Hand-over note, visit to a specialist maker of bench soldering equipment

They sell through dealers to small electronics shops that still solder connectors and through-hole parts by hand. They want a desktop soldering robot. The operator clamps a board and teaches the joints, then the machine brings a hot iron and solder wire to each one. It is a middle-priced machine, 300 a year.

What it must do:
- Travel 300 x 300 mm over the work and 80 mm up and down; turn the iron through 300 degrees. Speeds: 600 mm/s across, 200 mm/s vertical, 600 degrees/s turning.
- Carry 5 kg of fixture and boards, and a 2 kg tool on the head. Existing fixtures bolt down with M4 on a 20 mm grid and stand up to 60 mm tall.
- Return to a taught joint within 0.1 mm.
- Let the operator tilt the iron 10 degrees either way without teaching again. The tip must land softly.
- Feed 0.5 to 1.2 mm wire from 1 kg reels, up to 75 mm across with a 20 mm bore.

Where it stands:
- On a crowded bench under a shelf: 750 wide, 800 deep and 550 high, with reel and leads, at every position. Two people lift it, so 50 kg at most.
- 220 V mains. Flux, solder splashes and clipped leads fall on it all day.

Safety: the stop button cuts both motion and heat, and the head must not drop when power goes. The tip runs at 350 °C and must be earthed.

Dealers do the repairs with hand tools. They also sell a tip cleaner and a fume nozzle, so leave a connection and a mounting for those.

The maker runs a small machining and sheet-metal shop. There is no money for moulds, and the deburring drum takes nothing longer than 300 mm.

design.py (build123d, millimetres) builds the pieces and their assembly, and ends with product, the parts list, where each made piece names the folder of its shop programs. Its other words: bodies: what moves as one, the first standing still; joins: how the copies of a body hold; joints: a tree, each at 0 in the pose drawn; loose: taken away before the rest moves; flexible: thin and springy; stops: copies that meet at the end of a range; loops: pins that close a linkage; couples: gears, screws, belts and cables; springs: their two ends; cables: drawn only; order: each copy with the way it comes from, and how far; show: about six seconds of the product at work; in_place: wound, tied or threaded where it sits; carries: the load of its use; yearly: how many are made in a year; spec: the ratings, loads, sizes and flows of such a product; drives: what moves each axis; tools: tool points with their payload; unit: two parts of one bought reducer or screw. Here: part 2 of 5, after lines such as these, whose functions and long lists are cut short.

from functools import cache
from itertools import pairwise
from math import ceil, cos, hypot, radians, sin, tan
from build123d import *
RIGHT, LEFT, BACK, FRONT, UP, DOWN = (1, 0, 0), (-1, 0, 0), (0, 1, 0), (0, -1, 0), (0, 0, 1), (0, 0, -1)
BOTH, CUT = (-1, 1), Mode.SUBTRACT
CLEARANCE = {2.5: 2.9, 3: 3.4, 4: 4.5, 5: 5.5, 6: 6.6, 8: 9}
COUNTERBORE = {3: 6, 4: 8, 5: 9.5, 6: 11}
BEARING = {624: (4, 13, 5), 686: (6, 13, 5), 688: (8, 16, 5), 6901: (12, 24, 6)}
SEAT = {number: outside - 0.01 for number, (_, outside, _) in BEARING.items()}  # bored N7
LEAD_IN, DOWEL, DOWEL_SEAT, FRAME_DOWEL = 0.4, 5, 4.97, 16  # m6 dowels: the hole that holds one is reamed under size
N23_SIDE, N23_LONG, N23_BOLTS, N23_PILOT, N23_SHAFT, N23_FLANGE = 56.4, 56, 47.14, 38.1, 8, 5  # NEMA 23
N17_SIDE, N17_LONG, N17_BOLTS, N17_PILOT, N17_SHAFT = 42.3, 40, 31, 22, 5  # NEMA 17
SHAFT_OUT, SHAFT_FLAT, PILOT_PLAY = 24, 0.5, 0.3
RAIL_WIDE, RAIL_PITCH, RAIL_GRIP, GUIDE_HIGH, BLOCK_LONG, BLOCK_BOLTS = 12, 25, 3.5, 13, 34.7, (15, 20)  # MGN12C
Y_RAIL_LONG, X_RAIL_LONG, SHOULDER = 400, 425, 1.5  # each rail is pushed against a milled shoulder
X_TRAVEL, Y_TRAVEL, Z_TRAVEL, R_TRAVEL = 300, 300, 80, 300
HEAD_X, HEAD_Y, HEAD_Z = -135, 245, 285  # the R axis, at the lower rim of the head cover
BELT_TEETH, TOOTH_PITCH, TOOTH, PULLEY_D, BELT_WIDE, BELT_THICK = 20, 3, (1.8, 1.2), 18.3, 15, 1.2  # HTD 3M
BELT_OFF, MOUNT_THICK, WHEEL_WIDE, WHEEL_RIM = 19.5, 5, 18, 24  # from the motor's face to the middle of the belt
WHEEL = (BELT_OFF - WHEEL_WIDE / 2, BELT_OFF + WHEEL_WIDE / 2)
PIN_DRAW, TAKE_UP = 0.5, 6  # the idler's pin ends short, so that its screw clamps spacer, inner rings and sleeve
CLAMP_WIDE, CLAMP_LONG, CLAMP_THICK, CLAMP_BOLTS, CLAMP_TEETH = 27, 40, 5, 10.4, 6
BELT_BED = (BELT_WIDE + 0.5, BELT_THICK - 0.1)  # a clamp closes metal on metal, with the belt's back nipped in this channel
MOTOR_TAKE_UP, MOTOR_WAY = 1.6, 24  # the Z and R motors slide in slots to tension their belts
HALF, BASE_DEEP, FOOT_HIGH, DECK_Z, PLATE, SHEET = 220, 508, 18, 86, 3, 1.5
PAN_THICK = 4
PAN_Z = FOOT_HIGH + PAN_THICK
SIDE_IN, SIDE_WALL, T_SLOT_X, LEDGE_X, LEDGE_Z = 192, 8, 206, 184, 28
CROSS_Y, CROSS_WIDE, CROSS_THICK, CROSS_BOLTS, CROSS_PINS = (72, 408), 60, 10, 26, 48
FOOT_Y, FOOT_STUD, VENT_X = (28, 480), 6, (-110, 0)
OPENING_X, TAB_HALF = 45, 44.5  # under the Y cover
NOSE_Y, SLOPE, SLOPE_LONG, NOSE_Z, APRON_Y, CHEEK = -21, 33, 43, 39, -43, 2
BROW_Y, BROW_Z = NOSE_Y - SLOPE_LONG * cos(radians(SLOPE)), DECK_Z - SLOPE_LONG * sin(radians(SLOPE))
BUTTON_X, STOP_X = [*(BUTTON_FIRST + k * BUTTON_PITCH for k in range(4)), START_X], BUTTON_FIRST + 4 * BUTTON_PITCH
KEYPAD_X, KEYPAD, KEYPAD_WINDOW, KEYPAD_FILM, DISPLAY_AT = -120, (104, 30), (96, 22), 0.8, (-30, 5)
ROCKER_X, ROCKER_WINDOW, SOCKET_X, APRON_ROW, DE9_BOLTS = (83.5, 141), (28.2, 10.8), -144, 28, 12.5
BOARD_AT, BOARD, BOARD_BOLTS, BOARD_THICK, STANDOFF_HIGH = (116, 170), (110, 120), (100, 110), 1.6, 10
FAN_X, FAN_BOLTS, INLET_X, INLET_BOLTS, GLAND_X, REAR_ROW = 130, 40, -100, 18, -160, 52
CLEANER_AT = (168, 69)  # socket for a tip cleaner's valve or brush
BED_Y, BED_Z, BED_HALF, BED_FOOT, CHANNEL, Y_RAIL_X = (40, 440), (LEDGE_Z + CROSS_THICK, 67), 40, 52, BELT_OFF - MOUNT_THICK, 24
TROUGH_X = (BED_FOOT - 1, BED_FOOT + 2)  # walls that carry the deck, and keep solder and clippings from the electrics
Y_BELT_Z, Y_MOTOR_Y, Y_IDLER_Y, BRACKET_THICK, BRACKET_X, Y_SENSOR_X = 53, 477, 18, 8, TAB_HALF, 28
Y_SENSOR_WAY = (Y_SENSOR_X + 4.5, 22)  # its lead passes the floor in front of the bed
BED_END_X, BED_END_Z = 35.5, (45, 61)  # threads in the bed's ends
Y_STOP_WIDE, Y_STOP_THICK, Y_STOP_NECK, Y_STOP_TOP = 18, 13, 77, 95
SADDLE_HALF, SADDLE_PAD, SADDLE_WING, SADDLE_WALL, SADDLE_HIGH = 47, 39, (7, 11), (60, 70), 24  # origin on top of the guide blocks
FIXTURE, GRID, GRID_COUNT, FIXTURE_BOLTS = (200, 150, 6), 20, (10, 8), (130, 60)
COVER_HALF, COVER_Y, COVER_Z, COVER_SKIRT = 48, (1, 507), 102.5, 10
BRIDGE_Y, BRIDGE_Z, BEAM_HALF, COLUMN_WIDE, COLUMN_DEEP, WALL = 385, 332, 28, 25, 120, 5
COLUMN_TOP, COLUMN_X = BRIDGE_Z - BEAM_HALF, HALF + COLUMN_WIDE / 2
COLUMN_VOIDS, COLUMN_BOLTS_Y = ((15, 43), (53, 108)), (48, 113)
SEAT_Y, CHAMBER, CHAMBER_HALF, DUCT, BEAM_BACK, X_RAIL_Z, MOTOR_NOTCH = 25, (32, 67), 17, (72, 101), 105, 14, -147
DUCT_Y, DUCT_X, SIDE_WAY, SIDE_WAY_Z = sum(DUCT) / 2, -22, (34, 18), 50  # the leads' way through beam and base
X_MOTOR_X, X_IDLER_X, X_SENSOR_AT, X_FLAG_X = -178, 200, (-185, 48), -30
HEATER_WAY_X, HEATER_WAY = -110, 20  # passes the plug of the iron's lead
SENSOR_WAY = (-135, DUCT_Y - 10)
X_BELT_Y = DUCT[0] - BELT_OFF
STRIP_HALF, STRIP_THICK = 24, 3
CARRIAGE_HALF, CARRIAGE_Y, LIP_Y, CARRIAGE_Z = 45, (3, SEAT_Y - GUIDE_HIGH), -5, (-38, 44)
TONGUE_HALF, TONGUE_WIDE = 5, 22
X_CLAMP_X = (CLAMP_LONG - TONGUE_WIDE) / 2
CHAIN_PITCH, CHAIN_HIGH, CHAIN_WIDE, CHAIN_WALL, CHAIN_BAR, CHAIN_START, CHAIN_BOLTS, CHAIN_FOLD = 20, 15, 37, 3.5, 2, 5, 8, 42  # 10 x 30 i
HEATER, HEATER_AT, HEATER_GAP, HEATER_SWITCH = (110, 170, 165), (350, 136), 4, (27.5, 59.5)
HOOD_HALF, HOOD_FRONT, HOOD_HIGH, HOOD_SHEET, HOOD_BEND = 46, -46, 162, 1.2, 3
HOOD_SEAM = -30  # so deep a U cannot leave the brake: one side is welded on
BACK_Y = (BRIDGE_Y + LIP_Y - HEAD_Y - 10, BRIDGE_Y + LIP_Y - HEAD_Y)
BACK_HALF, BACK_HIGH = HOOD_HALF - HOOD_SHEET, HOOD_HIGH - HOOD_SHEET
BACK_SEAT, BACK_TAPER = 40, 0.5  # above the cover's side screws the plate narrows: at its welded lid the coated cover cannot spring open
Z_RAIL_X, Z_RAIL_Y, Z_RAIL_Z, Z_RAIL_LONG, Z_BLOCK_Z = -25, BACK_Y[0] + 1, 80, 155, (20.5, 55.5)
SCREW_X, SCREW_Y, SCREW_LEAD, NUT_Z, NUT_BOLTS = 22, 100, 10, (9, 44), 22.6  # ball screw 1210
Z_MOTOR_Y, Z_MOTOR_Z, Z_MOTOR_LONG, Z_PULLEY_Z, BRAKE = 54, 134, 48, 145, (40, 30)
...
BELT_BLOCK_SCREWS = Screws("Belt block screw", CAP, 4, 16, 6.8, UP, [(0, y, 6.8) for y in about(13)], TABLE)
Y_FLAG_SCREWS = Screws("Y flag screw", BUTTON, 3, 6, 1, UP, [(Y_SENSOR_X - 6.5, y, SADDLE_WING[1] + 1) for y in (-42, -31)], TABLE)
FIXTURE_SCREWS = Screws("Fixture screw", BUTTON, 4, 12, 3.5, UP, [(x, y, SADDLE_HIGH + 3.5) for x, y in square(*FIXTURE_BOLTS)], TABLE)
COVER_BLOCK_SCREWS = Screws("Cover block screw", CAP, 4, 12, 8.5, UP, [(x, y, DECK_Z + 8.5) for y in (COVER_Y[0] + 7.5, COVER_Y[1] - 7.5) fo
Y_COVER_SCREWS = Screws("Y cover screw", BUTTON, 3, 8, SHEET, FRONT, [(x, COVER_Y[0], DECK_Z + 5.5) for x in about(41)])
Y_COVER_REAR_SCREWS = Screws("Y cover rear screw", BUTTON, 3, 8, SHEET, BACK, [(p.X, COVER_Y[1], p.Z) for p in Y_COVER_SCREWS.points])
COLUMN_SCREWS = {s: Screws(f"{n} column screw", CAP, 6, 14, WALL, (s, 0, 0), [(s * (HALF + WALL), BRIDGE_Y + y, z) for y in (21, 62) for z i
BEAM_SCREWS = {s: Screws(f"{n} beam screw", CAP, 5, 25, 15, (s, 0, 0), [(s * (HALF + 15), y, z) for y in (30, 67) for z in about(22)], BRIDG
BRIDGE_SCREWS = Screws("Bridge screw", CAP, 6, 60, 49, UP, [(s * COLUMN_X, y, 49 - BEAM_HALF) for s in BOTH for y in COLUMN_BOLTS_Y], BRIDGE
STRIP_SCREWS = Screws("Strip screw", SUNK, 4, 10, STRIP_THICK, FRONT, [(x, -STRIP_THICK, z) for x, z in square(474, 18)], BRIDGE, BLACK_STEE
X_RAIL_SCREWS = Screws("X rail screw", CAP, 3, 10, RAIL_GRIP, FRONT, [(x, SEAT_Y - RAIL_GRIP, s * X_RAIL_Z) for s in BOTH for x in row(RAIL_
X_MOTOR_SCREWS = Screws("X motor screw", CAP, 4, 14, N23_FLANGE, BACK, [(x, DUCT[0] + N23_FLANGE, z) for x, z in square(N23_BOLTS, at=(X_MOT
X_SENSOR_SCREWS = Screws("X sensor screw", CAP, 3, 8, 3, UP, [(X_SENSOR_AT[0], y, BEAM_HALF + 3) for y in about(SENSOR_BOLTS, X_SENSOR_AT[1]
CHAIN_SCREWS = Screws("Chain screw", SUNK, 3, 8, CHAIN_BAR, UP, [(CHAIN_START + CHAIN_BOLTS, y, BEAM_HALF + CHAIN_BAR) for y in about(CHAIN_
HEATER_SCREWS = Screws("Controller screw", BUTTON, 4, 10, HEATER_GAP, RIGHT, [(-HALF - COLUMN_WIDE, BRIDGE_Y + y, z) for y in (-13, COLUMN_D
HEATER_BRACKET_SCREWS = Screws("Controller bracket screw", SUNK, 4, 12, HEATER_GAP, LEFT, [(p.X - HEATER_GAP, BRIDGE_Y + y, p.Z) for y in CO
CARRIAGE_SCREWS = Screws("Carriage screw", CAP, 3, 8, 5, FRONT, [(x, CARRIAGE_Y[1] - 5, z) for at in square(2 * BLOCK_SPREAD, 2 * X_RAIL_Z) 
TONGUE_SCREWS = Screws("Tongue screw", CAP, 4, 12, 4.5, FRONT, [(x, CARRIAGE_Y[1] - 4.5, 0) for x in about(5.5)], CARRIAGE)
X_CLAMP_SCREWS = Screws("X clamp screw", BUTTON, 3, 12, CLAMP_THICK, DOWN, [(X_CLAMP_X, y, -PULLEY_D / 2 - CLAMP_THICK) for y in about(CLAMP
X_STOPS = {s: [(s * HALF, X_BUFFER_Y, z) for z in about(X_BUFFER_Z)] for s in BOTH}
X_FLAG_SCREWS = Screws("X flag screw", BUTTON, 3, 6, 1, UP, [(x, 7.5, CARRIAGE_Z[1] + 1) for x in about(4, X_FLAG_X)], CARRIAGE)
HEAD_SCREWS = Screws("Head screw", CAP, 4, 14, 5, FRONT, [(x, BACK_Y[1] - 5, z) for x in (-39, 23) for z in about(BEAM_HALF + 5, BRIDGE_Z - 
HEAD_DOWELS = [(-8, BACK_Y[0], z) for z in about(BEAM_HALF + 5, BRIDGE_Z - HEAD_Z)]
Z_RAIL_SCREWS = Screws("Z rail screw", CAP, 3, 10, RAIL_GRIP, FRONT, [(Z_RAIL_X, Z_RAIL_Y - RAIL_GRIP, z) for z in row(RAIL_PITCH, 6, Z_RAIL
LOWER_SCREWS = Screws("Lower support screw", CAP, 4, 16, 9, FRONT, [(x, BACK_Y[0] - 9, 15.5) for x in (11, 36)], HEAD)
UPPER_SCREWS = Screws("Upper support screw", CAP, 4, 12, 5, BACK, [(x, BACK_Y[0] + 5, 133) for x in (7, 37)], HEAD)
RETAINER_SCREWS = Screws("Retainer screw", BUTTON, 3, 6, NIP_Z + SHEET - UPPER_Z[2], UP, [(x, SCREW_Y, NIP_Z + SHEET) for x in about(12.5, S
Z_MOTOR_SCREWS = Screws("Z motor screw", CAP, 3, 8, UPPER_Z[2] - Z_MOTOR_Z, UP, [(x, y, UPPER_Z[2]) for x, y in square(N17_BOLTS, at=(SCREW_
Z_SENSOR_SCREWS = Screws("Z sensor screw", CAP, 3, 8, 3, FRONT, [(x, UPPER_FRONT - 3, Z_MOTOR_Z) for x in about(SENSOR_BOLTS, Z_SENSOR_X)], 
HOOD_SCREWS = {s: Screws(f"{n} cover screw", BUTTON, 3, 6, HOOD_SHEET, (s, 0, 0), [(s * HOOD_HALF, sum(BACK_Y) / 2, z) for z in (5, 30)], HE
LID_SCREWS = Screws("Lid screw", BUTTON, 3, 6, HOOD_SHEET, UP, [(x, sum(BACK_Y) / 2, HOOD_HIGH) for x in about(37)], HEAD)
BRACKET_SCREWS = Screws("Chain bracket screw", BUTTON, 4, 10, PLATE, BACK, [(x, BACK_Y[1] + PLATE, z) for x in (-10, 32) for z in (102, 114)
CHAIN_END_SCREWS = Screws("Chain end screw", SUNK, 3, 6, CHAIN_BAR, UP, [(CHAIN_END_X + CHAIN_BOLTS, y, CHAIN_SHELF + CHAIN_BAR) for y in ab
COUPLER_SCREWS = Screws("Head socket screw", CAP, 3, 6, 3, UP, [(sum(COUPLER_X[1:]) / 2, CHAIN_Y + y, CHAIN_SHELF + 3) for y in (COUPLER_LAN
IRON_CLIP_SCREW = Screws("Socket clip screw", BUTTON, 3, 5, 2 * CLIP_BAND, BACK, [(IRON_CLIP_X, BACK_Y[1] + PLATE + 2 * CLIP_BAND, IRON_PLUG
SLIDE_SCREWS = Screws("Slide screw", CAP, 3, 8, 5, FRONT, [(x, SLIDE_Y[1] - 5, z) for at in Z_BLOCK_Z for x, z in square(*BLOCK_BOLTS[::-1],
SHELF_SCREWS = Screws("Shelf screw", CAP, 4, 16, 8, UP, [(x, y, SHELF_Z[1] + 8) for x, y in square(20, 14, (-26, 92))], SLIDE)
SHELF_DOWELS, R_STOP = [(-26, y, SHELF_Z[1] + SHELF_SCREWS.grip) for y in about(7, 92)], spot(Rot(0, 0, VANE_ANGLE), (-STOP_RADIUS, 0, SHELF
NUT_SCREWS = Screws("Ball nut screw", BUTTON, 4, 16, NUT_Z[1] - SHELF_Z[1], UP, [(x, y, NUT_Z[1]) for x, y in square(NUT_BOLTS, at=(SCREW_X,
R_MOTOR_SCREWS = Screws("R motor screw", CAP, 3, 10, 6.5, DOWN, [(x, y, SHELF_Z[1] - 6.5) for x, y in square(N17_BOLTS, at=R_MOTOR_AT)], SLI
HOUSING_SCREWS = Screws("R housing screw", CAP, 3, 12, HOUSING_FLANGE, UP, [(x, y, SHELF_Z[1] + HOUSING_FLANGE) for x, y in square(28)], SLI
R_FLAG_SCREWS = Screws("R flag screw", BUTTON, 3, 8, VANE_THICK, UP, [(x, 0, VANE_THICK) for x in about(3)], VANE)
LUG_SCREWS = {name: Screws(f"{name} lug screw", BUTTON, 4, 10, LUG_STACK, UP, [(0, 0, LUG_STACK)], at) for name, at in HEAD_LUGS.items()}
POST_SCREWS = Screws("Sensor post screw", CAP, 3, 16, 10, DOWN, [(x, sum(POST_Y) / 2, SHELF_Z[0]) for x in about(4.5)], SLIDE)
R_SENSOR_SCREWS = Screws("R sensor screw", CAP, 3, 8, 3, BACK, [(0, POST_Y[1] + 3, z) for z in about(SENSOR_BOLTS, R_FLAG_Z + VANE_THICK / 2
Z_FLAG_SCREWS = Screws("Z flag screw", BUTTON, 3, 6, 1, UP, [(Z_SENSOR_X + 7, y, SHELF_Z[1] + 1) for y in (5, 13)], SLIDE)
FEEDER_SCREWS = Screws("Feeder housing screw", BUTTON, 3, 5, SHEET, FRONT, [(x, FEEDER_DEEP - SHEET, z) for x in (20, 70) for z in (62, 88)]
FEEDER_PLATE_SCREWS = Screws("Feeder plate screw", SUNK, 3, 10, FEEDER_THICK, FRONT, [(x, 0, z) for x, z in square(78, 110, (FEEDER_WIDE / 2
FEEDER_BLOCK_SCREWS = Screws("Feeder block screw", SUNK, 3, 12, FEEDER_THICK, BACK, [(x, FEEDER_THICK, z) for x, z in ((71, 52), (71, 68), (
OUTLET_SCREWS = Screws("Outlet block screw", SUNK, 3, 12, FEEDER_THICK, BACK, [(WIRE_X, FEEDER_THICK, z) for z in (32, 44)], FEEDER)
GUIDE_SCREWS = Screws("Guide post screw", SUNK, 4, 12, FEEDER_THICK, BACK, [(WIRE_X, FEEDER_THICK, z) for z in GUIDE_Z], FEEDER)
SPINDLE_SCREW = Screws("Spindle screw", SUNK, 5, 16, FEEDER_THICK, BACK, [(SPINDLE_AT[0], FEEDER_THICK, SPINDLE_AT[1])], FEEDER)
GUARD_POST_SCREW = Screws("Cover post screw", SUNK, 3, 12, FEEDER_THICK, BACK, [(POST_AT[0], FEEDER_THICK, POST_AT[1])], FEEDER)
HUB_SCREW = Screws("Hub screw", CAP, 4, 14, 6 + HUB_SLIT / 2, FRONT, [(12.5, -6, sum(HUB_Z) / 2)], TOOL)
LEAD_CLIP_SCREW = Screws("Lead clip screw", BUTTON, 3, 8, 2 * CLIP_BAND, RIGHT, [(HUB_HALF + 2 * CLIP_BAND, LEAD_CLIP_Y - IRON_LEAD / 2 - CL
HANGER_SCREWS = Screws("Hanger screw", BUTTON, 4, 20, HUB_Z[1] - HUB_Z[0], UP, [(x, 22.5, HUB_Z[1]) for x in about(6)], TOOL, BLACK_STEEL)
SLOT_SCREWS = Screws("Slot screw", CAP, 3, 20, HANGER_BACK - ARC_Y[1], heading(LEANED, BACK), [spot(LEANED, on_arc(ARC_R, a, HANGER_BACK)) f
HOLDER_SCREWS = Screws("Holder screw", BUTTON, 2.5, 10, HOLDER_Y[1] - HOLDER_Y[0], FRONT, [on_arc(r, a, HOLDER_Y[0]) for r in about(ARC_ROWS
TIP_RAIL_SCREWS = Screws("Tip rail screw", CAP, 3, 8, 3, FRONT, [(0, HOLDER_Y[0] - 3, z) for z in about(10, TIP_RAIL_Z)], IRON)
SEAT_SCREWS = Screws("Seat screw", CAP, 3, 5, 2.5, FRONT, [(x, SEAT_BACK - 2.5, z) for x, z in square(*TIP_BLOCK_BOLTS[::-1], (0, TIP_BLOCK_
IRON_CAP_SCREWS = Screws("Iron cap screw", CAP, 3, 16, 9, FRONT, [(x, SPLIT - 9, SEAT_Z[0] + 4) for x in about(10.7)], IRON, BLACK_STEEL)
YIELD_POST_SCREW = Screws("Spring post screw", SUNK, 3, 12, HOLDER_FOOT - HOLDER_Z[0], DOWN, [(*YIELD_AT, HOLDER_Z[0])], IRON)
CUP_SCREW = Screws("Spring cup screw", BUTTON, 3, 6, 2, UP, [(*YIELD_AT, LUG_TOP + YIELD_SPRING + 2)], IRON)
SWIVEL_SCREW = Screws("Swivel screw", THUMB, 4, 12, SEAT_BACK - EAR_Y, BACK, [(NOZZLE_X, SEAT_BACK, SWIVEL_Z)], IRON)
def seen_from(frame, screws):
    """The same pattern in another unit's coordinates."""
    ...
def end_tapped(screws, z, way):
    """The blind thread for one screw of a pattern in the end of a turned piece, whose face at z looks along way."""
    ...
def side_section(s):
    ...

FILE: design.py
def side_member(s):
    with BuildPart() as part:
        prism("Y", (0, BASE_DEEP), side_section(s))
        clear(CROSS_SCREWS)
        tapped(PAN_SCREWS, through=LEDGE_Z - PAN_Z)
        hole(FOOT_STUD, FEET, UP, LEDGE_Z - FOOT_HIGH)
        tapped(DECK_SCREWS, through=5)
        tapped(COLUMN_SCREWS[s], through=SIDE_WALL)
        for front, rear in (about(CROSS_PINS / 2, y) for y in CROSS_Y):
            dowel_pair((s * LEDGE_X, front, PAN_Z), (s * LEDGE_X, rear, PAN_Z), UP, LEDGE_Z - PAN_Z)
        hole(DOWEL_SEAT, COLUMN_DOWELS[s].points, (-s, 0, 0), SIDE_WALL, LEAD_IN)
        tapped(REAR_SCREWS)
        if s > 0:
            prism("X", (SIDE_IN, HALF), slots([(BRIDGE_Y + DUCT_Y, SIDE_WAY_Z)], *SIDE_WAY), CUT)
    return part.part


def make_left_side_member():
    return side_member(-1)


def make_right_side_member():
    return side_member(1)


def make_cross_member():
    place = Pos(0, CROSS_Y[0], LEDGE_Z)
    with BuildPart() as part:
        block(about(SIDE_IN - 0.5), about(CROSS_WIDE / 2), (0, CROSS_THICK))
        tapped(seen_from(place, CROSS_SCREWS), seen_from(place, BED_SCREWS), through=CROSS_THICK)
        for dowels in (CROSS_DOWELS, BED_DOWELS):
            hole(DOWEL_SEAT, [p - place.position for p in dowels.points], -dowels.way, CROSS_THICK, LEAD_IN)
    return part.part


def make_bottom_pan():
    with BuildPart() as part:
        prism("Z", (FOOT_HIGH, PAN_Z), oblong(about(HALF), (APRON_Y + SHEET + 0.5, BASE_DEEP), 1))
        clear(CROSS_SCREWS, PAN_SCREWS, CONSOLE_SCREWS, SUPPLY_SCREWS)
        hole(CLEARANCE[FOOT_STUD], FEET, UP, PAN_THICK)
        hole(CLEARANCE[6], CROSS_DOWELS.points, DOWN, LEDGE_Z - FOOT_HIGH)
        tapped(DRIVER_SCREWS, RELAY_SCREWS, through=PAN_THICK)
        hole(4.2, [(x, y, FOOT_HIGH) for x, y in square(*BOARD_BOLTS, BOARD_AT)], UP, PAN_THICK)  # self-clinching standoffs
        hole(4, [at.position for at in PAN_EARTHS], DOWN, PAN_THICK)
        prism("Z", (FOOT_HIGH, PAN_Z), slots([(x, -13) for middle in VENT_X for x in row(10, 9, middle)], 36, 5, 90), CUT)  # air inlet, clear of the mains switches and leads
    return part.part


def make_deck():
    """One half. Its inner edge lies on the Y bed's wall, so that it comes off with that axis left in place; its four screws earth it."""
    with BuildPart() as part:
        block((OPENING_X, SIDE_IN - 0.5), (0.5, BASE_DEEP - 0.5), (DECK_Z - PLATE, DECK_Z))
        clear(DECK_SCREWS)
    return part.part


def floor_notches(end, s):
    """Clears the bracket and the stop at an end of the Y bed."""
    for x, deep in (((CHANNEL - 0.5, TAB_HALF), BRACKET_THICK), ((-TAB_HALF, Y_STOP_WIDE / 2 - BED_END_X + 0.5), Y_STOP_THICK)):
        block(x, (end, end + s * (deep + 0.5)), (DECK_Z - SHEET, DECK_Z), CUT)


def make_console():
    with BuildPart() as part:
        prism("X", about(HALF), strip([(0, DECK_Z), (NOSE_Y, DECK_Z), (BROW_Y, BROW_Z), (BROW_Y, NOSE_Z), (APRON_Y + SHEET, NOSE_Z)], SHEET))
        block(about(TAB_HALF), (0, BED_Y[0]), (DECK_Z - SHEET, DECK_Z))  # carries the Y cover, and keeps clippings from the electrics
        floor_notches(BED_Y[0], -1)
        hole(7, [(*Y_SENSOR_WAY, DECK_Z)], DOWN, SHEET)
        clinched(COVER_BLOCK_SCREWS, SHEET)
        inward = heading(PANEL, DOWN)
        hole(19.3, [spot(PANEL, (x, 0, 0)) for x in BUTTON_X], inward, SHEET)  # 19 mm push buttons
        hole(22.3, [spot(PANEL, (STOP_X, 0, 0))], inward, SHEET)  # 22 mm stop button
        with Locations(PANEL * Pos(KEYPAD_X, 0, 0)):
            Box(*KEYPAD_WINDOW, 2 * SHEET, mode=CUT)
    return part.part


def cheek(s):
    """Closes an end of the console, and screws to the pan by its foot."""
    knee_y, knee_z = NOSE_Y + SHEET * tan(radians(SLOPE / 2)), BROW_Z - SHEET * tan(radians(45 - SLOPE / 2))
    inside = [(0, PAN_Z), (0, DECK_Z - SHEET), (knee_y, DECK_Z - SHEET, 2), (BROW_Y + SHEET, knee_z, 2), (BROW_Y + SHEET, NOSE_Z + SHEET, 2),
              (APRON_Y + SHEET, NOSE_Z + SHEET), (APRON_Y + SHEET, PAN_Z)]
    with BuildPart() as part:
        prism("Y", (BROW_Y, 0), strip([(s * (HALF - 20), PAN_Z), (s * HALF, PAN_Z), (s * HALF, DECK_Z)][::s], CHEEK))
        prism("X", about(HALF), outline(inside), Mode.INTERSECT)
        clinched(CONSOLE_SCREWS, CHEEK)
        if s > 0:
            hole(4, [CHEEK_EARTH.position], RIGHT, CHEEK)
    return part.part


def make_left_cheek():
    return cheek(-1)


def make_right_cheek():
    return cheek(1)


def make_apron():
    with BuildPart() as part:
        block(about(HALF), (FOOT_HIGH - APRON_ROW, NOSE_Z - APRON_ROW), (-SHEET, 0))
        for x in ROCKER_X:
            block(about(ROCKER_WINDOW[0] / 2, x), about(ROCKER_WINDOW[1] / 2), (-SHEET, 0), CUT)  # KCD3 rocker
        prism("Z", (-SHEET, 0), oblong(about(9.2, SOCKET_X), about(5), 2), CUT)  # DE-9
        hole(CLEARANCE[3], [(x, 0, 0) for x in about(DE9_BOLTS, SOCKET_X)], DOWN, SHEET)
    return part.part


def make_rear_panel():
    thick = (BASE_DEEP, BASE_DEEP + SHEET)
    with BuildPart() as part:
        prism("Y", thick, oblong(about(HALF), (FOOT_HIGH, DECK_Z), 2))
        clear(REAR_SCREWS, FAN_SCREWS)
        block(about(TAB_HALF + 2), thick, (DECK_Z - 4, DECK_Z), CUT)  # bend reliefs
        prism("X", about(TAB_HALF), strip([(thick[1], DECK_Z - 8), (thick[1], DECK_Z), (BED_Y[1], DECK_Z)], SHEET))  # carries the Y cover, and keeps clippings from the electrics
        floor_notches(BED_Y[1], 1)
        clinched(COVER_BLOCK_SCREWS, SHEET)
        hole(CLEARANCE[3], INLET_SCREWS.under(INLET_SCREWS.grip), FRONT, SHEET)
        hole(4, [REAR_EARTH.position], BACK, SHEET)
        prism("Y", thick, oblong(about(13.8, INLET_X), about(15.8, REAR_ROW), 1), CUT)  # IEC 60320 C14, fused
        hole(12.3, [(x, BASE_DEEP, z) for x, z in ((GLAND_X, REAR_ROW), CLEANER_AT)], BACK, SHEET)  # M12 gland, GX12 socket
        for x in row(6, 7):
            prism("Y", thick, slots([(FAN_X + x, REAR_ROW)], round(2 * (23**2 - x**2) ** 0.5), 3.5, 90), CUT)
    return part.part


# ================================================================ Y axis
def bed_section(spare=0):
    """spare is left on the rail seats for milling."""
    (low, seat), (inner, outer), top, edge = BED_Z, TROUGH_X, DECK_Z - PLATE, Y_RAIL_X + RAIL_WIDE / 2
    step = [] if spare else [(edge, seat + SHOULDER), (edge, seat)]
    half = [(outer, low), (outer, top), (inner, top), (inner, low + 5), (BED_HALF, low + 5), (BED_HALF, seat + SHOULDER), *step, (CHANNEL, seat + spare), (CHANNEL, low + 3.5)]
    with BuildSketch() as section:
        add(outline(half + [(-x, z) for x, z in half[::-1]]))
        for s in BOTH:
            add(oblong(about(6, s * 25), (BED_Z[0] + 4.5, BED_Z[1] - 7), 1), mode=CUT)
    return section.sketch


def make_y_bed():
    with BuildPart() as part:
        prism("Y", BED_Y, bed_section())
        clear(BED_SCREWS)
        dowel_pair(*BED_DOWELS.points, UP, BED_SCREWS.grip)
        tapped(Y_RAIL_SCREWS, through=7)
        tapped(IDLER_BRACKET_SCREWS, MOTOR_BRACKET_SCREWS, *(seen_from(BASE, s) for s in Y_STOP_SCREWS.values()))
    return part.part


def make_y_motor_bracket():
    root, (low, high), end = BED_Y[1] + BRACKET_THICK, about(28.5, Y_BELT_Z), Y_MOTOR_Y + 28.5
    with BuildPart() as part:
        prism("X", (CHANNEL, BELT_OFF), outline([(BED_Y[1], low), (end, low, 3), (end, high, 3), (root, high, 3.5), (root, DECK_Z), (BED_Y[1], DECK_Z)]))
        block((BELT_OFF, BRACKET_X), (BED_Y[1], root), (BED_Z[0], DECK_Z))
        hole(N23_PILOT + PILOT_PLAY, [Y_MOTOR.position], LEFT, MOUNT_THICK)
        tapped(Y_MOTOR_SCREWS, through=MOUNT_THICK)
        clear(MOTOR_BRACKET_SCREWS, sunk=4.2)
    return part.part


def make_y_idler_bracket():
    root, high, end = BED_Y[0] - BRACKET_THICK, Y_BELT_Z + 15, Y_IDLER_Y - 11
    with BuildPart() as part:
        prism("X", (CHANNEL, BELT_OFF), outline([(end, BED_Z[0], 3), (BED_Y[0], BED_Z[0]), (BED_Y[0], DECK_Z), (root, DECK_Z), (root, high, 5.5), (end, high, 3)]))
        block((BELT_OFF, BRACKET_X), (root, BED_Y[0]), (BED_Z[0], DECK_Z))
        prism("X", (CHANNEL, BELT_OFF), slots([(Y_IDLER_Y, Y_BELT_Z)], CLEARANCE[4] + TAKE_UP, CLEARANCE[4]), CUT)  # tensions the belt
        clear(IDLER_BRACKET_SCREWS, sunk=4.2)
        tapped(Y_SENSOR_SCREWS)
    return part.part


def make_y_stop_block():
    """Holds a buffer in the saddle's way, set back from the bed's end so that the table keeps its travel."""
    (low, high), seat, back = BED_Z, Y_BUFFER_AT[1], -Y_STOP_THICK
    with BuildPart() as part:
        prism("X", about(Y_STOP_WIDE / 2), outline([(back, low), (0, low), (0, high), (seat, Y_STOP_NECK, 6.5), (seat, Y_STOP_TOP), (back, Y_STOP_TOP)]))
        hole(4, [Y_BUFFER_AT], FRONT, seat - back)  # M4
        clear(Y_STOP_SCREWS["Front"], sunk=4.2)
    return part.part


def make_idler_pin():
    with BuildPart() as part:
        turned([(5.4, MOUNT_THICK + PIN_DRAW), (5.98, MOUNT_THICK + PIN_DRAW + 0.3), (5.98, WHEEL[1]), (8, WHEEL[1]), (8, WHEEL[1] + 2), (7, WHEEL[1] + 2.5)])
        tapped(Y_IDLER_SCREW)
    return part.part


def make_idler_spacer():
    with BuildPart() as part:
        turned([(14, MOUNT_THICK), (14, WHEEL[0] - 1.5), (8, WHEEL[0] - 1.5), (8, WHEEL[0])])
        hole(6.1, [(0, 0, WHEEL[0])], DOWN, WHEEL[0])
    return part.part


def make_idler_sleeve():
    """Keeps the screw's force off the balls."""
    return ring(6.1, 8, WHEEL_WIDE - 2 * BEARING[686][2])


def make_saddle():
    half = [(SADDLE_PAD, 0), (SADDLE_PAD, SADDLE_WING[0]), (SADDLE_WALL[1], SADDLE_WING[0]), (SADDLE_WALL[1], SADDLE_HIGH), (SADDLE_WALL[0], SADDLE_HIGH), (SADDLE_WALL[0], SADDLE_WING[1])]
    with BuildPart() as part:
        prism("Y", about(SADDLE_HALF), outline(half + [(-x, z) for x, z in half[::-1]]))
        clear(SADDLE_SCREWS, BELT_BLOCK_SCREWS, sunk=5)
        tapped(FIXTURE_SCREWS, Y_FLAG_SCREWS)
    return part.part


def make_y_belt_block():
    half = [(BELT_BED[0] / 2, Y_CLAMP_Z + BELT_BED[1]), (BELT_BED[0] / 2, Y_CLAMP_Z), (CLAMP_WIDE / 2, Y_CLAMP_Z), (CLAMP_WIDE / 2, Y_FLANGE_Z), (7, Y_FLANGE_Z), (7, 0)]
    with BuildPart() as part:
        prism("Y", about(CLAMP_LONG / 2), outline(half + [(-x, z) for x, z in half[::-1]]))
        clear(Y_CLAMP_SCREWS)
        tapped(BELT_BLOCK_SCREWS)
    return part.part


def make_belt_clamp():
    """Its grooves take six teeth of each end of the Y belt. It is closed in the open channel, before the saddle goes on."""
    with BuildPart() as part:
        block(about(CLAMP_WIDE / 2), about(CLAMP_LONG / 2), (-CLAMP_THICK, 0))
        belt_grooves(Location())
        hole(3, [(x, 0, 0) for x in about(CLAMP_BOLTS)], DOWN, CLAMP_THICK)
    return part.part


def make_y_flag():
    top = SADDLE_WING[1]
    with BuildPart() as part:
        prism("Y", (-SADDLE_HALF, -26), strip([(Y_SENSOR_X - 11, top), (Y_SENSOR_X + 0.5, top), (Y_SENSOR_X + 0.5, top + 8.5)], 1))
        block(about(0.5, Y_SENSOR_X), (-SADDLE_HALF - 13, -SADDLE_HALF), (top + 2.5, top + 8.5))
        clear(Y_FLAG_SCREWS)
    return part.part


def make_fixture_plate():
    wide, deep, thick = FIXTURE
    grid = [Vector(x, y, SADDLE_HIGH) for x in row(GRID, GRID_COUNT[0]) for y in row(GRID, GRID_COUNT[1])]
    with BuildPart() as part:
        block(about(wide / 2), about(deep / 2), (SADDLE_HIGH, SADDLE_HIGH + thick))
        hole(4, [p for p in grid if all((p - q).length > GRID / 2 for q in FIXTURE_SCREWS.points)], UP, thick)  # M4
        clear(FIXTURE_SCREWS, sunk=thick)
    return part.part


def make_cover_block():
    with BuildPart() as part:
        block(about(TAB_HALF), (COVER_Y[0] + SHEET, COVER_Y[0] + SHEET + 12), (DECK_Z, COVER_Z - 2 * SHEET - 0.3))
        clear(COVER_BLOCK_SCREWS, sunk=5)
        tapped(Y_COVER_SCREWS, through=12)
    return part.part


def make_y_cover():
    skirt, low, flat = COVER_Z - COVER_SKIRT, DECK_Z + 0.3, 2 * SHEET + 0.5
    with BuildPart() as part:
        prism("Y", (COVER_Y[0] + flat, COVER_Y[1] - flat), strip([(COVER_HALF, skirt), (COVER_HALF, COVER_Z), (-COVER_HALF, COVER_Z), (-COVER_HALF, skirt)], SHEET))
        prism("X", about(COVER_HALF - flat), strip([(COVER_Y[1], low), (COVER_Y[1], COVER_Z), (COVER_Y[0], COVER_Z), (COVER_Y[0], low)], SHEET))
        clear(Y_COVER_SCREWS, Y_COVER_REAR_SCREWS)
    return part.part


# ================================================================ bridge and X axis
def column_section(s):
    with BuildSketch() as section:
        add(oblong(about(COLUMN_WIDE / 2, s * COLUMN_X), (0, COLUMN_DEEP), 1))
        for void in COLUMN_VOIDS:
            add(oblong(about(COLUMN_WIDE / 2 - WALL, s * COLUMN_X), void, 1), mode=CUT)
    return section.sketch


def column(s):
    front, rear = (p - BRIDGE.position for p in COLUMN_DOWELS[s].points)
    with BuildPart() as part:
        prism("Z", (FOOT_HIGH - BRIDGE_Z, -BEAM_HALF), column_section(s))
        clear(seen_from(BRIDGE, COLUMN_SCREWS[s]), sunk=COLUMN_WIDE)
        tapped(BRIDGE_SCREWS)
        hole(DOWEL, [front], (s, 0, 0), COLUMN_WIDE, LEAD_IN)
        dowel_slot(rear, front, (s, 0, 0), FRAME_DOWEL / 2 + 1)
        reamed(DOWEL_SEAT, BRIDGE_DOWELS.points, DOWN)
        if s > 0:
            prism("X", (HALF, HALF + WALL), slots([(DUCT_Y, SIDE_WAY_Z - BRIDGE_Z)], *SIDE_WAY), CUT)
        else:
            tapped(seen_from(BRIDGE, HEATER_BRACKET_SCREWS))
    return part.part


def make_left_column():
    return column(-1)


def make_right_column():
    return column(1)


def beam_section(spare=0):
    """The rail seats with spare for milling, the belt's chamber behind them, and a closed box that stiffens the beam and ducts the leads."""
    roof, (front, rear) = BEAM_HALF - WALL, CHAMBER
    half = [(rear, CHAMBER_HALF), (rear - 5, CHAMBER_HALF), (rear - 5, roof), (front + 12, roof), (front + 12, CHAMBER_HALF), (front, CHAMBER_HALF)]
    with BuildSketch() as section:
        add(oblong((SEAT_Y - SHOULDER, BEAM_BACK), about(BEAM_HALF)))
        add(oblong((0, SEAT_Y - spare), about(X_RAIL_Z + RAIL_WIDE / 2)), mode=CUT)
        add(outline(half + [(y, -z) for y, z in half[::-1]]), mode=CUT)
        add(oblong(DUCT, about(roof)), mode=CUT)
    return section.sketch

def make_bridge_beam():
    with BuildPart() as part:
        prism("X", about(HALF), beam_section())
        block(about(HALF), (SEAT_Y, CHAMBER[0]), about(TONGUE_HALF + 1), CUT)
        block((-HALF, MOTOR_NOTCH), (DUCT[0], BEAM_BACK), about(BEAM_HALF), CUT)
        hole(N23_PILOT + PILOT_PLAY, [(X_MOTOR_X, DUCT[0], 0)], FRONT, 10)
        tapped(X_MOTOR_SCREWS)
        prism("Y", (DUCT[1], BEAM_BACK), oblong((X_IDLER_X - 21, HALF + 20), about(18), 9), CUT)  # reaches the idler's screw
        prism("Y", (CHAMBER[1], DUCT[0]), slots([(X_IDLER_X, 0)], CLEARANCE[4] + TAKE_UP, CLEARANCE[4]), CUT)  # tensions the belt
        hole(HEATER_WAY, [(HEATER_WAY_X, BEAM_BACK, 0)], FRONT, BEAM_BACK - DUCT[1])
        prism("Z", (BEAM_HALF - WALL, BEAM_HALF), oblong(about(15, DUCT_X), about(14, DUCT_Y), 3.5), CUT)
        hole(7, [(*SENSOR_WAY, BEAM_HALF)], DOWN, WALL)
        prism("Z", (-BEAM_HALF, -CHAMBER_HALF), oblong(about(CLAMP_LONG / 2 + 3, HEAD_X + X_CLAMP_X), about(CLAMP_WIDE / 2 + 0.5, X_BELT_Y), 3.5), CUT)  # the belt is laid in its clamp through this window
        tapped(X_RAIL_SCREWS, through=CHAMBER[0] - SEAT_Y)
        tapped(X_SENSOR_SCREWS, CHAIN_SCREWS, through=BEAM_HALF - CHAMBER_HALF)
        tapped(*BEAM_SCREWS.values())
        for dowels in BEAM_DOWELS.values():
            reamed(DOWEL_SEAT, dowels.points, -dowels.way)
    return part.part


def end_cap(s):
    lower, upper = BEAM_DOWELS[s].points
    with BuildPart() as part:
        block((s * HALF, s * (HALF + COLUMN_WIDE)), (0, COLUMN_DEEP), about(BEAM_HALF))
        if s > 0:
            prism("X", (HALF, HALF + 16), oblong((DUCT[0] + 1, DUCT[1] + 1), (-2 * BEAM_HALF, 14), 6.5), CUT)  # leads pass into the column
        clear(BEAM_SCREWS[s], BRIDGE_SCREWS, sunk=10)
        tapped(STRIP_SCREWS)
        tapped(Screws("Stop stud", CAP, 4, 6, 0, (-s, 0, 0), X_STOPS[s]))
        reamed(DOWEL, BRIDGE_DOWELS.points, UP)
        reamed(DOWEL, [lower], (s, 0, 0))
        dowel_slot(upper, lower, (s, 0, 0), FRAME_DOWEL / 2 + 1)
    return part.part


def make_left_end_cap():
    return end_cap(-1)


def make_right_end_cap():
    return end_cap(1)


def make_bridge_strip():
    with BuildPart() as part:
        prism("Y", (-STRIP_THICK, 0), oblong(about(HALF + COLUMN_WIDE), about(STRIP_HALF), 1))
        clear(STRIP_SCREWS)
    return part.part


def make_x_carriage():
    (front, rear), (low, high) = CARRIAGE_Y, CARRIAGE_Z
    with BuildPart() as part:
        prism("X", about(CARRIAGE_HALF), outline([(LIP_Y, low), (rear, low), (rear, high), (LIP_Y, high), (LIP_Y, BEAM_HALF), (front, BEAM_HALF), (front, -BEAM_HALF), (LIP_Y, -BEAM_HALF)]))
        clear(CARRIAGE_SCREWS, TONGUE_SCREWS, sunk=5)
        tapped(seen_from(CARRIAGE, HEAD_SCREWS), X_FLAG_SCREWS)
        hole(DOWEL_SEAT, [(x, LIP_Y, z + HEAD_Z - BRIDGE_Z) for x, _, z in HEAD_DOWELS], BACK, rear - LIP_Y, LEAD_IN)
    return part.part


def make_x_tongue():
    """Reaches between the rails into the belt's loop; the grooves under its paddle take six teeth of each end."""
    paddle, low = about(CLAMP_WIDE / 2, X_BELT_Y), -PULLEY_D / 2
    left, neck, right = -TONGUE_WIDE / 2, TONGUE_WIDE / 2, X_CLAMP_X + CLAMP_LONG / 2
    with BuildPart() as part:
        prism("Z", about(TONGUE_HALF), outline([(left, CARRIAGE_Y[1]), (neck, CARRIAGE_Y[1]), (neck, paddle[0], 5.5), (right, paddle[0]), (right, paddle[1]), (left, paddle[1])]))
        block((left, right), paddle, (low, 0))
        belt_grooves(facing((X_CLAMP_X, X_BELT_Y, low), DOWN, BACK))
        tapped(TONGUE_SCREWS, X_CLAMP_SCREWS)
    return part.part


def make_belt_cap():
    top = -PULLEY_D / 2
    with BuildPart() as part:
        block(about(CLAMP_LONG / 2, X_CLAMP_X), about(CLAMP_WIDE / 2, X_BELT_Y), (top - CLAMP_THICK, top))
        block(about(CLAMP_LONG / 2, X_CLAMP_X), about(BELT_BED[0] / 2, X_BELT_Y), (top - BELT_BED[1], top), CUT)
        clear(X_CLAMP_SCREWS)
    return part.part


def make_x_flag():
    blade, top = X_SENSOR_AT[1] + 0.5, CARRIAGE_Z[1] + 1
    with BuildPart() as part:
        prism("X", about(8.5, X_FLAG_X), strip([(blade, BEAM_HALF + 7), (blade, top), (2, top)], 1))
        clear(X_FLAG_SCREWS)
    return part.part


def make_controller_bracket():
    outer = HEATER[0] / 2
    with BuildPart() as part:
        prism("X", (outer, outer + HEATER_GAP), oblong((15, HEATER[1]), (14, 144), 4))
        clear(seen_from(CONTROLLER, HEATER_SCREWS), seen_from(CONTROLLER, HEATER_BRACKET_SCREWS))
    return part.part


# ================================================================ head: Z axis
def make_z_back_plate():
    half = [(BACK_HALF, 0), (BACK_HALF, BACK_SEAT), (BACK_HALF - BACK_TAPER, BACK_HIGH)]
    with BuildPart() as part:
        prism("Y", BACK_Y, outline(half + [(-x, z) for x, z in half[::-1]]))
        prism("Y", BACK_Y, oblong((1, 24), (UPPER_Z[2] + 3, 2 * BACK_HIGH), 3.5), CUT)  # leads from the chain
        block((Z_RAIL_X - RAIL_WIDE / 2, Z_RAIL_X + RAIL_WIDE / 2 + 1), (BACK_Y[0], Z_RAIL_Y), (0, BACK_HIGH), CUT)  # the rail lies against the left side of its seat
        clear(HEAD_SCREWS, UPPER_SCREWS, sunk=5)
        dowel_pair(*HEAD_DOWELS, BACK, 10)
        tapped(Z_RAIL_SCREWS, LOWER_SCREWS, BRACKET_SCREWS, through=10)
        tapped(*HOOD_SCREWS.values(), LID_SCREWS)
    return part.part


def make_lower_support():
    with BuildPart() as part:
        prism("Z", (0, LOWER_Z[0]), outline([(SUPPORT_X[0], SCREW_Y - 12, 6), (SUPPORT_X[1], SCREW_Y - 12, 6), (SUPPORT_X[1], BACK_Y[0]), (SUPPORT_X[0], BACK_Y[0])]))
        block(SUPPORT_X, (BACK_Y[0] - LOWER_SCREWS.grip, BACK_Y[0]), LOWER_Z)
        hole(SEAT[686], [(SCREW_X, SCREW_Y, LOWER_Z[0])], DOWN, 6, LEAD_IN)
        hole(11, [(SCREW_X, SCREW_Y, 0)], UP, LOWER_Z[0])
        clear(LOWER_SCREWS)
    return part.part


def make_upper_support():
    stop, low, top = UPPER_Z
    bay = about(N17_SIDE / 2 + 1.35, Z_MOTOR_Y)
    with BuildPart() as part:
        prism("X", SUPPORT_X, outline([(UPPER_FRONT, low), (bay[0], low), (bay[0], Z_MOTOR_Z), (bay[1], Z_MOTOR_Z), (bay[1], low), (BACK_Y[0] - 9, low), (BACK_Y[0] - 9, stop),
                                       (BACK_Y[0], stop), (BACK_Y[0], top), (UPPER_FRONT, top)]))
        hole(SEAT[688], [(SCREW_X, SCREW_Y, top)], DOWN, top - NIP_Z + 2 * BEARING[688][2], LEAD_IN)
        hole(13.5, [(SCREW_X, SCREW_Y, top)], DOWN, top - low)
        hole(MOTOR_WAY, [(SCREW_X, Z_MOTOR_Y, Z_MOTOR_Z)], UP, top - Z_MOTOR_Z, LEAD_IN)
        slotted(Z_MOTOR_SCREWS)
        tapped(UPPER_SCREWS, RETAINER_SCREWS, Z_SENSOR_SCREWS)
    return part.part


def make_bearing_retainer():
    place = HEAD * Pos(SCREW_X, SCREW_Y, NIP_Z)
    with BuildPart() as part:
        prism("Z", (0, SHEET), oblong(about(17), about(11), 4))
        hole(13.5, [(0, 0, 0)], UP, SHEET)
        clear(seen_from(place, RETAINER_SCREWS))
    return part.part


def make_screw_spacer():
    return ring(8.1, 10.5, LOCK_NUT_Z - NIP_Z)


def make_z_slide():
    with BuildPart() as part:
        block(SLIDE_X, SLIDE_Y, SLIDE_Z)
        block(SLIDE_X, (80, SLIDE_Y[0]), (SHELF_Z[1], SHELF_Z[1] + SHELF_SCREWS.grip))
        clear(SLIDE_SCREWS, sunk=3.2)
        clear(SHELF_SCREWS)
        dowel_pair(*SHELF_DOWELS[::-1], DOWN, SHELF_SCREWS.grip)
    return part.part


def make_r_shelf():
    """Carries the ball nut, the R motor and the spindle; its bay passes the Z motor."""
    (left, _), right, bay, rear = SLIDE_X, 43, about(24, Z_MOTOR_Y), SLIDE_Y[0] - 0.5
    with BuildPart() as part:
        prism("Z", SHELF_Z, outline([(-12, -42, 4), (12, -42, 4), (right, -8, 6), (right, bay[0], 3), (-0.3, bay[0], 5.5), (-0.3, bay[1], 5.5), (right, bay[1], 3),
                                     (right, BACK_Y[0] - 1), (4, BACK_Y[0] - 1), (4, rear, 5.5), (left, rear), (left, 28, 6), (-26, 8, 6), (-26, -20, 6)]))
        hole(HOUSING_D, [(0, 0, SHELF_Z[1])], DOWN, 10, LEAD_IN)
        hole(24.2, [(SCREW_X, SCREW_Y, SHELF_Z[1])], DOWN, 10, LEAD_IN)
        hole(MOTOR_WAY, [(*R_MOTOR_AT, SHELF_Z[1])], DOWN, 10, LEAD_IN)
        slotted(R_MOTOR_SCREWS, sunk=4)
        clear(POST_SCREWS)
        hole(DOWEL_SEAT, [(x, y, SHELF_Z[1]) for x, y, _ in SHELF_DOWELS], DOWN, 10, LEAD_IN)
        hole(DOWEL_SEAT, [R_STOP], DOWN, STOP_SEAT - 0.3, LEAD_IN)
        hole(DOWEL - 0.2, [R_STOP], DOWN, STOP_SEAT + 0.5)  # the pin's chamfer stops on the step
        tapped(SHELF_SCREWS, NUT_SCREWS, HOUSING_SCREWS, Z_FLAG_SCREWS, seen_from(SLIDE, LUG_SCREWS["Slide"]), seen_from(SLIDE, LUG_SCREWS["Shelf"]), through=10)
    return part.part


def make_z_flag():
    with BuildPart() as part:
        prism("Y", (0.5, 17.5), strip([(Z_SENSOR_X - 0.5, Z_MOTOR_Z - Z_TRAVEL + 3), (Z_SENSOR_X - 0.5, SHELF_Z[1]), (Z_SENSOR_X + 12, SHELF_Z[1])], 1))
        clear(Z_FLAG_SCREWS)
    return part.part


def make_head_cover():
    with BuildPart() as part:
        prism("Z", (0, HOOD_HIGH), strip([(-HOOD_HALF, BACK_Y[1]), (-HOOD_HALF, HOOD_FRONT), (HOOD_HALF, HOOD_FRONT), (HOOD_HALF, HOOD_SEAM)], HOOD_SHEET, HOOD_BEND))
        clear(HOOD_SCREWS[-1])
    return part.part


def make_head_side():
    with BuildPart() as part:
        block((BACK_HALF, HOOD_HALF), (HOOD_SEAM, BACK_Y[1]), (0, HOOD_HIGH))
        clear(HOOD_SCREWS[1])
    return part.part


def make_head_lid():
    front = HOOD_FRONT + HOOD_SHEET
    with BuildPart() as part:
        prism("Z", (BACK_HIGH, HOOD_HIGH), outline([(-BACK_HALF, front, HOOD_BEND), (BACK_HALF, front, HOOD_BEND), (BACK_HALF, BACK_Y[1]), (-BACK_HALF, BACK_Y[1])]))
        clear(LID_SCREWS)
    return part.part


def make_chain_bracket():
    """Carries the feeder beside the head, and on its shelf the chain's moving end and the head's socket."""
    shelf, tip, (near, far) = (COUPLER_X[0] - 3, CHAIN_END_X + 55), CHAIN_END_X + 15, about(CHAIN_WIDE / 2, CHAIN_Y)
    with BuildPart() as part:
        prism("Y", (BACK_Y[1], BACK_Y[1] + PLATE), oblong((-18, 126), (94, CHAIN_SHELF - 12), 3))
        prism("X", shelf, strip([(far, CHAIN_SHELF), (BACK_Y[1], CHAIN_SHELF), (BACK_Y[1], CHAIN_SHELF - 20)], PLATE))
        prism("Z", (CHAIN_SHELF - PLATE, CHAIN_SHELF), outline([(shelf[1], BACK_Y[1] + 15), (shelf[1], far), (tip, far), (tip, near - 2)]), CUT)
        clear(BRACKET_SCREWS)
        tapped(CHAIN_END_SCREWS, COUPLER_SCREWS, IRON_CLIP_SCREW, seen_from(HEAD, FEEDER_SCREWS), seen_from(HEAD, LUG_SCREWS["Bracket"]), through=PLATE)
        hole(9, [(FEED_WAY[0], BACK_Y[1], FEED_WAY[1])], BACK, PLATE)
    return part.part


# ================================================================ R axis
def make_r_housing():
    (low, high), seat, wide, flange = HOUSING_Z, SEAT[6901], BEARING[6901][2], (SHELF_Z[1], SHELF_Z[1] + HOUSING_FLANGE)
    spigot = HOUSING_D - 0.05
    with BuildPart() as part:
        turned([(spigot - 1, low), (spigot, low + 0.5), (spigot, flange[0]), (50, flange[0]), (50, flange[1]), (HOUSING_D, flange[1]), (HOUSING_D, high - 0.5), (HOUSING_D - 1, high)])
        hole(21, [(0, 0, low)], UP, high - low)
        hole(seat, [(0, 0, low)], UP, wide, LEAD_IN)
        hole(SLIP_SEAT, [(0, 0, high)], DOWN, wide + WAVE_GAP, LEAD_IN)
        clear(HOUSING_SCREWS)
        hole(DOWEL, [R_STOP], UP, HOUSING_FLANGE)
    return part.part


def make_r_shaft():
    """The flag's screws clamp spacer, inner rings and sleeve against its shoulder."""
    with BuildPart() as part:
        turned([*barrel(R_SHAFT_D, R_SHAFT_Z)[:2], (R_SHAFT_D, HOUSING_Z[0]), (R_JOURNAL, HOUSING_Z[0]), *barrel(R_JOURNAL, R_SHAFT_Z)[2:]])
        block((R_SHAFT_D / 2 - SHAFT_FLAT, R_SHAFT_D), about(R_SHAFT_D), about(5, LARGE_GRUB_AT), CUT)  # flat for the pulley's set screw
        tapped(seen_from(SLIDE, R_FLAG_SCREWS))
    return part.part


def make_r_spacer():
    return ring(R_JOURNAL + 0.1, 15, SPACER_HIGH)


def make_r_sleeve():
    return ring(R_JOURNAL + 0.1, 15, HOUSING_Z[1] - HOUSING_Z[0] - 2 * BEARING[6901][2])


def make_r_flag():
    """Caps the shaft above its upper bearing; its vane enters the home sensor, and meets the stop pin 11 degrees past each end of the range."""
    with BuildPart() as part:
        rod(18, [(0, 0, 0)], UP, VANE_THICK)
        prism("Z", (0, VANE_THICK), oblong((0, VANE_LONG), about(4), 1))
        clear(R_FLAG_SCREWS)
    return part.part


def make_sensor_post():
    with BuildPart() as part:
        block(about(8.5), POST_Y, (SHELF_Z[1], R_FLAG_Z + 14))
        tapped(POST_SCREWS)
        tapped(R_SENSOR_SCREWS, through=8)
    return part.part


# ================================================================ iron holder
def make_hub():
    with BuildPart() as part:
        prism("Z", HUB_Z, oblong(about(HUB_HALF), HUB_Y, 2))
        hole(R_SHAFT_D, [(0, 0, HUB_Z[1])], DOWN, 12, LEAD_IN)
        block((0, HUB_HALF), about(HUB_SLIT / 2), HUB_Z, CUT)
        clear(HANGER_SCREWS)
        clear(HUB_SCREW, sunk=5)
        tapped(HUB_SCREW, LEAD_CLIP_SCREW)
    return part.part


def make_hanger():
    """Its screws clamp the arc from behind, where the holder never covers them."""
    corners = ((ARC_Y[1], HUB_Z[0]), (ARC_Y[1], HANGER_LOW), (HANGER_BACK, HANGER_LOW), (HANGER_BACK, HUB_Z[0]))
    with BuildPart() as part:
        prism("X", about(HUB_HALF), outline([((y - z * sin(radians(LEAN))) / cos(radians(LEAN)), z) for y, z in corners]))
        clear(SLOT_SCREWS)
        tapped(HANGER_SCREWS, seen_from(TOOL, LUG_SCREWS["Hanger"]))
    return part.part


def arc_slot(wide, half=SLOT_HALF):
    with BuildSketch() as sketch:
        SlotArc(Edge.make_three_point_arc(*[on_arc(ARC_R, a, 0)[::2] for a in (half, 0, -half)]), wide)
    return sketch.sketch


def make_slot_nut():
    """Lies sunk in the arc's slot, and takes both screws."""
    floor = ARC_Y[1] - SLOT_FLOOR
    with BuildPart() as part:
        prism("Y", (floor - PLATE, floor), arc_slot(SLOT_NUT_WIDE, SLOT_HALF - TILT))
        hole(3, [on_arc(ARC_R, a, floor) for a in about(SLOT_BOLTS)], FRONT, PLATE)
    return part.part


def make_arc():
    """Centred on the tip, it slides on the hanger's screws to tilt the iron. The holder takes its middle holes; the others are for a fume or air nozzle."""
    inner, outer = about(ARC_WIDE / 2, ARC_R)
    with BuildPart() as part:
        with BuildSketch(Plane.XZ.offset(-ARC_Y[1])):
            with BuildLine():
                top = CenterArc((0, 0), outer, 90 - ARC_HALF, 2 * ARC_HALF)
                under = CenterArc((0, 0), inner, 91.5 - ARC_HALF, 2 * ARC_HALF - 3)
                Line(top @ 0, under @ 0)
                Line(top @ 1, under @ 1)
            make_face()
        extrude(amount=ARC_Y[1] - ARC_Y[0], dir=FRONT)
        prism("Y", ARC_Y, arc_slot(CLEARANCE[3]), CUT)
        prism("Y", (ARC_Y[0], ARC_Y[1] - SLOT_FLOOR), arc_slot(COUNTERBORE[3]), CUT)
        hole(2.5, [on_arc(r, a, ARC_Y[0]) for r in about(ARC_ROWS, ARC_R) for a in row(ARC_STEP, 6)], BACK, 6)
    return part.part


def make_holder_plate():
    (low, high), left = HOLDER_Z, YIELD_AT[0] - 7
    with BuildPart() as part:
        prism("Y", HOLDER_Y, outline([(left, low), (HOLDER_HALF, low, 2), (HOLDER_HALF, high, 2), (-HOLDER_HALF, high, 2), (-HOLDER_HALF, HOLDER_FOOT, 3.5), (left, HOLDER_FOOT)]))
        block((left, YIELD_AT[0] + 7), (SPLIT, HOLDER_Y[0]), (low, HOLDER_FOOT))
        block((left, HOLDER_HALF - 4), (SEAT_BACK, HOLDER_Y[0]), (low, HOLDER_FOOT))
        clear(HOLDER_SCREWS, YIELD_POST_SCREW)
        tapped(TIP_RAIL_SCREWS, through=HOLDER_SCREWS.grip)
    return part.part


def make_iron_seat():
    """Its ear carries the wire nozzle, which so yields with the tip and keeps its aim."""
    (low, high), leg, ear = SEAT_Z, SEAT_HALF + 7, about(7, SWIVEL_Z)
    with BuildPart() as part:
        block(about(SEAT_HALF), (SPLIT, SEAT_BACK), SEAT_Z)
        block((YIELD_AT[0] - 7, -SEAT_HALF), (SPLIT, SEAT_BACK), (low, LUG_TOP))
        prism("Z", (low, LUG_TOP), outline([(0, SPLIT), (SEAT_HALF, SPLIT), (SEAT_HALF, EAR_Y, 5.5), (leg, EAR_Y), (leg, SEAT_BACK), (0, SEAT_BACK)]))
        block((SEAT_HALF, leg), (EAR_Y, SEAT_BACK), (ear[0], low))
        block((leg, NOZZLE_X + 7), (EAR_Y, SEAT_BACK), ear)
        hole(IRON_D, [(0, 0, low)], UP, high - low)
        hole(5.5, [(*YIELD_AT, low)], UP, LUG_TOP - low)
        clear(SEAT_SCREWS, sunk=SEAT_BACK)
        clear(SWIVEL_SCREW)
        tapped(IRON_CAP_SCREWS, through=SEAT_BACK)
    return part.part


def make_iron_cap():
    with BuildPart() as part:
        block(about(SEAT_HALF), (CAP_FRONT, -SPLIT), SEAT_Z)
        hole(IRON_D, [(0, 0, SEAT_Z[0])], UP, SEAT_Z[1] - SEAT_Z[0])
        clear(IRON_CAP_SCREWS, sunk=4)
    return part.part


def make_spring_post():
    top = LUG_TOP + YIELD_SPRING
    with BuildPart() as part:
        turned([(7.4, HOLDER_FOOT), (8, HOLDER_FOOT + 0.3), (8, SEAT_Z[0]), (5, SEAT_Z[0]), (5, top - 0.3), (4.4, top)])
        end_tapped(YIELD_POST_SCREW, HOLDER_FOOT, DOWN)
        end_tapped(CUP_SCREW, top, UP)
    return part.part


def make_spring_cup():
    """Seats the tip's spring; its rim ends the tip's travel."""
    rim, seat = LUG_TOP + YIELD, LUG_TOP + YIELD_SPRING
    with BuildPart() as part:
        turned(barrel(12, (rim, seat + CUP_SCREW.grip)))
        hole(9, [(0, 0, rim)], UP, seat - rim)
        hole(CLEARANCE[3], [(0, 0, seat)], UP, CUP_SCREW.grip)
    return part.part


def make_swivel_post():
    rod_at = EAR_Y - NOZZLE_Y
    with BuildPart() as part:
        turned(barrel(12, (0, rod_at + 6)))
        end_tapped(SWIVEL_SCREW, 0, DOWN)
        hole(4.1, [(0, -6, rod_at)], BACK, 12)
        hole(3, [(0, 0, rod_at)], RIGHT, 6)
    return part.part


def make_nozzle_rod():
    with BuildPart() as part:
        turned(barrel(4, (0, 52)))
    return part.part


def make_nozzle_barrel():
    slant = Vector(cos(radians(NEEDLE_RISE)), sin(radians(NEEDLE_RISE)), 0)
    with BuildPart() as part:
        turned(barrel(BARREL_D, (-5.5, 5 - NOZZLE_Y)))
        hole(4.1, [(0, -7, -NOZZLE_Y)], BACK, 14)
        hole(3, [(0, 0, -NOZZLE_Y)], RIGHT, 7)
        hole(3.1, [slant * -7], slant, 14)
        hole(3, [(0, 0, 0)], DOWN, 6)
    return part.part


def make_wire_needle():
    with BuildPart() as part:
        turned([(2, -27), (3, -21), (3, NEEDLE_END)])
        hole(WIRE_BORE, [(0, 0, NEEDLE_END)], DOWN, NEEDLE_END + 27)
        cone(NEEDLE_MOUTH, [(0, 0, NEEDLE_END)], DOWN, FUNNEL_ANGLE)
    return part.part


def make_tube_ferrule():
    """Crimped on needle and wire tube. The needle is drawn back to change the tip, and goes home until this meets the barrel."""
    return ring(3, FERRULE_D, FERRULE_LONG)


# ================================================================ wire feeder
def make_feeder_housing():
    flat, lip = 2 * SHEET + 0.5, 12.5
    front, back, wide, high = FEEDER_THICK, FEEDER_DEEP, FEEDER_WIDE, FEEDER_HIGH
    with BuildPart() as part:
        prism("Z", (0, high), strip([(wide - lip, front), (wide, front), (wide, back), (0, back), (0, front), (lip, front)], SHEET))
        for z in (0, high):
            block((0, wide), (back - flat, back), about(flat, z), CUT)  # corner reliefs
        prism("X", (flat, wide - flat), strip([(front + 2, 0), (back, 0), (back, high), (front + 2, high)], SHEET))
        clear(FEEDER_SCREWS)
        clinched(FEEDER_PLATE_SCREWS, SHEET)
        hole(9, [(FEED_WAY[0] - FEEDER_AT[0], back, FEED_WAY[1] - FEEDER_AT[2])], FRONT, SHEET)
        hole(CLEARANCE[4], seen_from(FEEDER, IRON_CLIP_SCREW).under(IRON_CLIP_SCREW.grip + PLATE), FRONT, SHEET)  # clears the screw's end
    return part.part

def make_feeder_plate():
    (left, right), top = about(LOBE_R, SPINDLE_AT[0]), SPINDLE_AT[1] + LOBE_R
    lobe = [(right, FEEDER_HIGH, 3.5), (right, top, LOBE_R - 0.5), (left, top, LOBE_R - 0.5), (left, FEEDER_HIGH, 3.5)]
    with BuildPart() as part:
        prism("Y", (0, FEEDER_THICK), outline([(0, 0, 2), (FEEDER_WIDE, 0, 2), (FEEDER_WIDE, FEEDER_HIGH, 2), *lobe, (0, FEEDER_HIGH, 2)]))
        clear(FEEDER_PLATE_SCREWS, FEEDER_BLOCK_SCREWS, OUTLET_SCREWS, GUIDE_SCREWS, SPINDLE_SCREW, GUARD_POST_SCREW)
        hole(9, [(FEED_LEAD_X, 0, ROLLER_Z)], BACK, FEEDER_THICK)
    return part.part
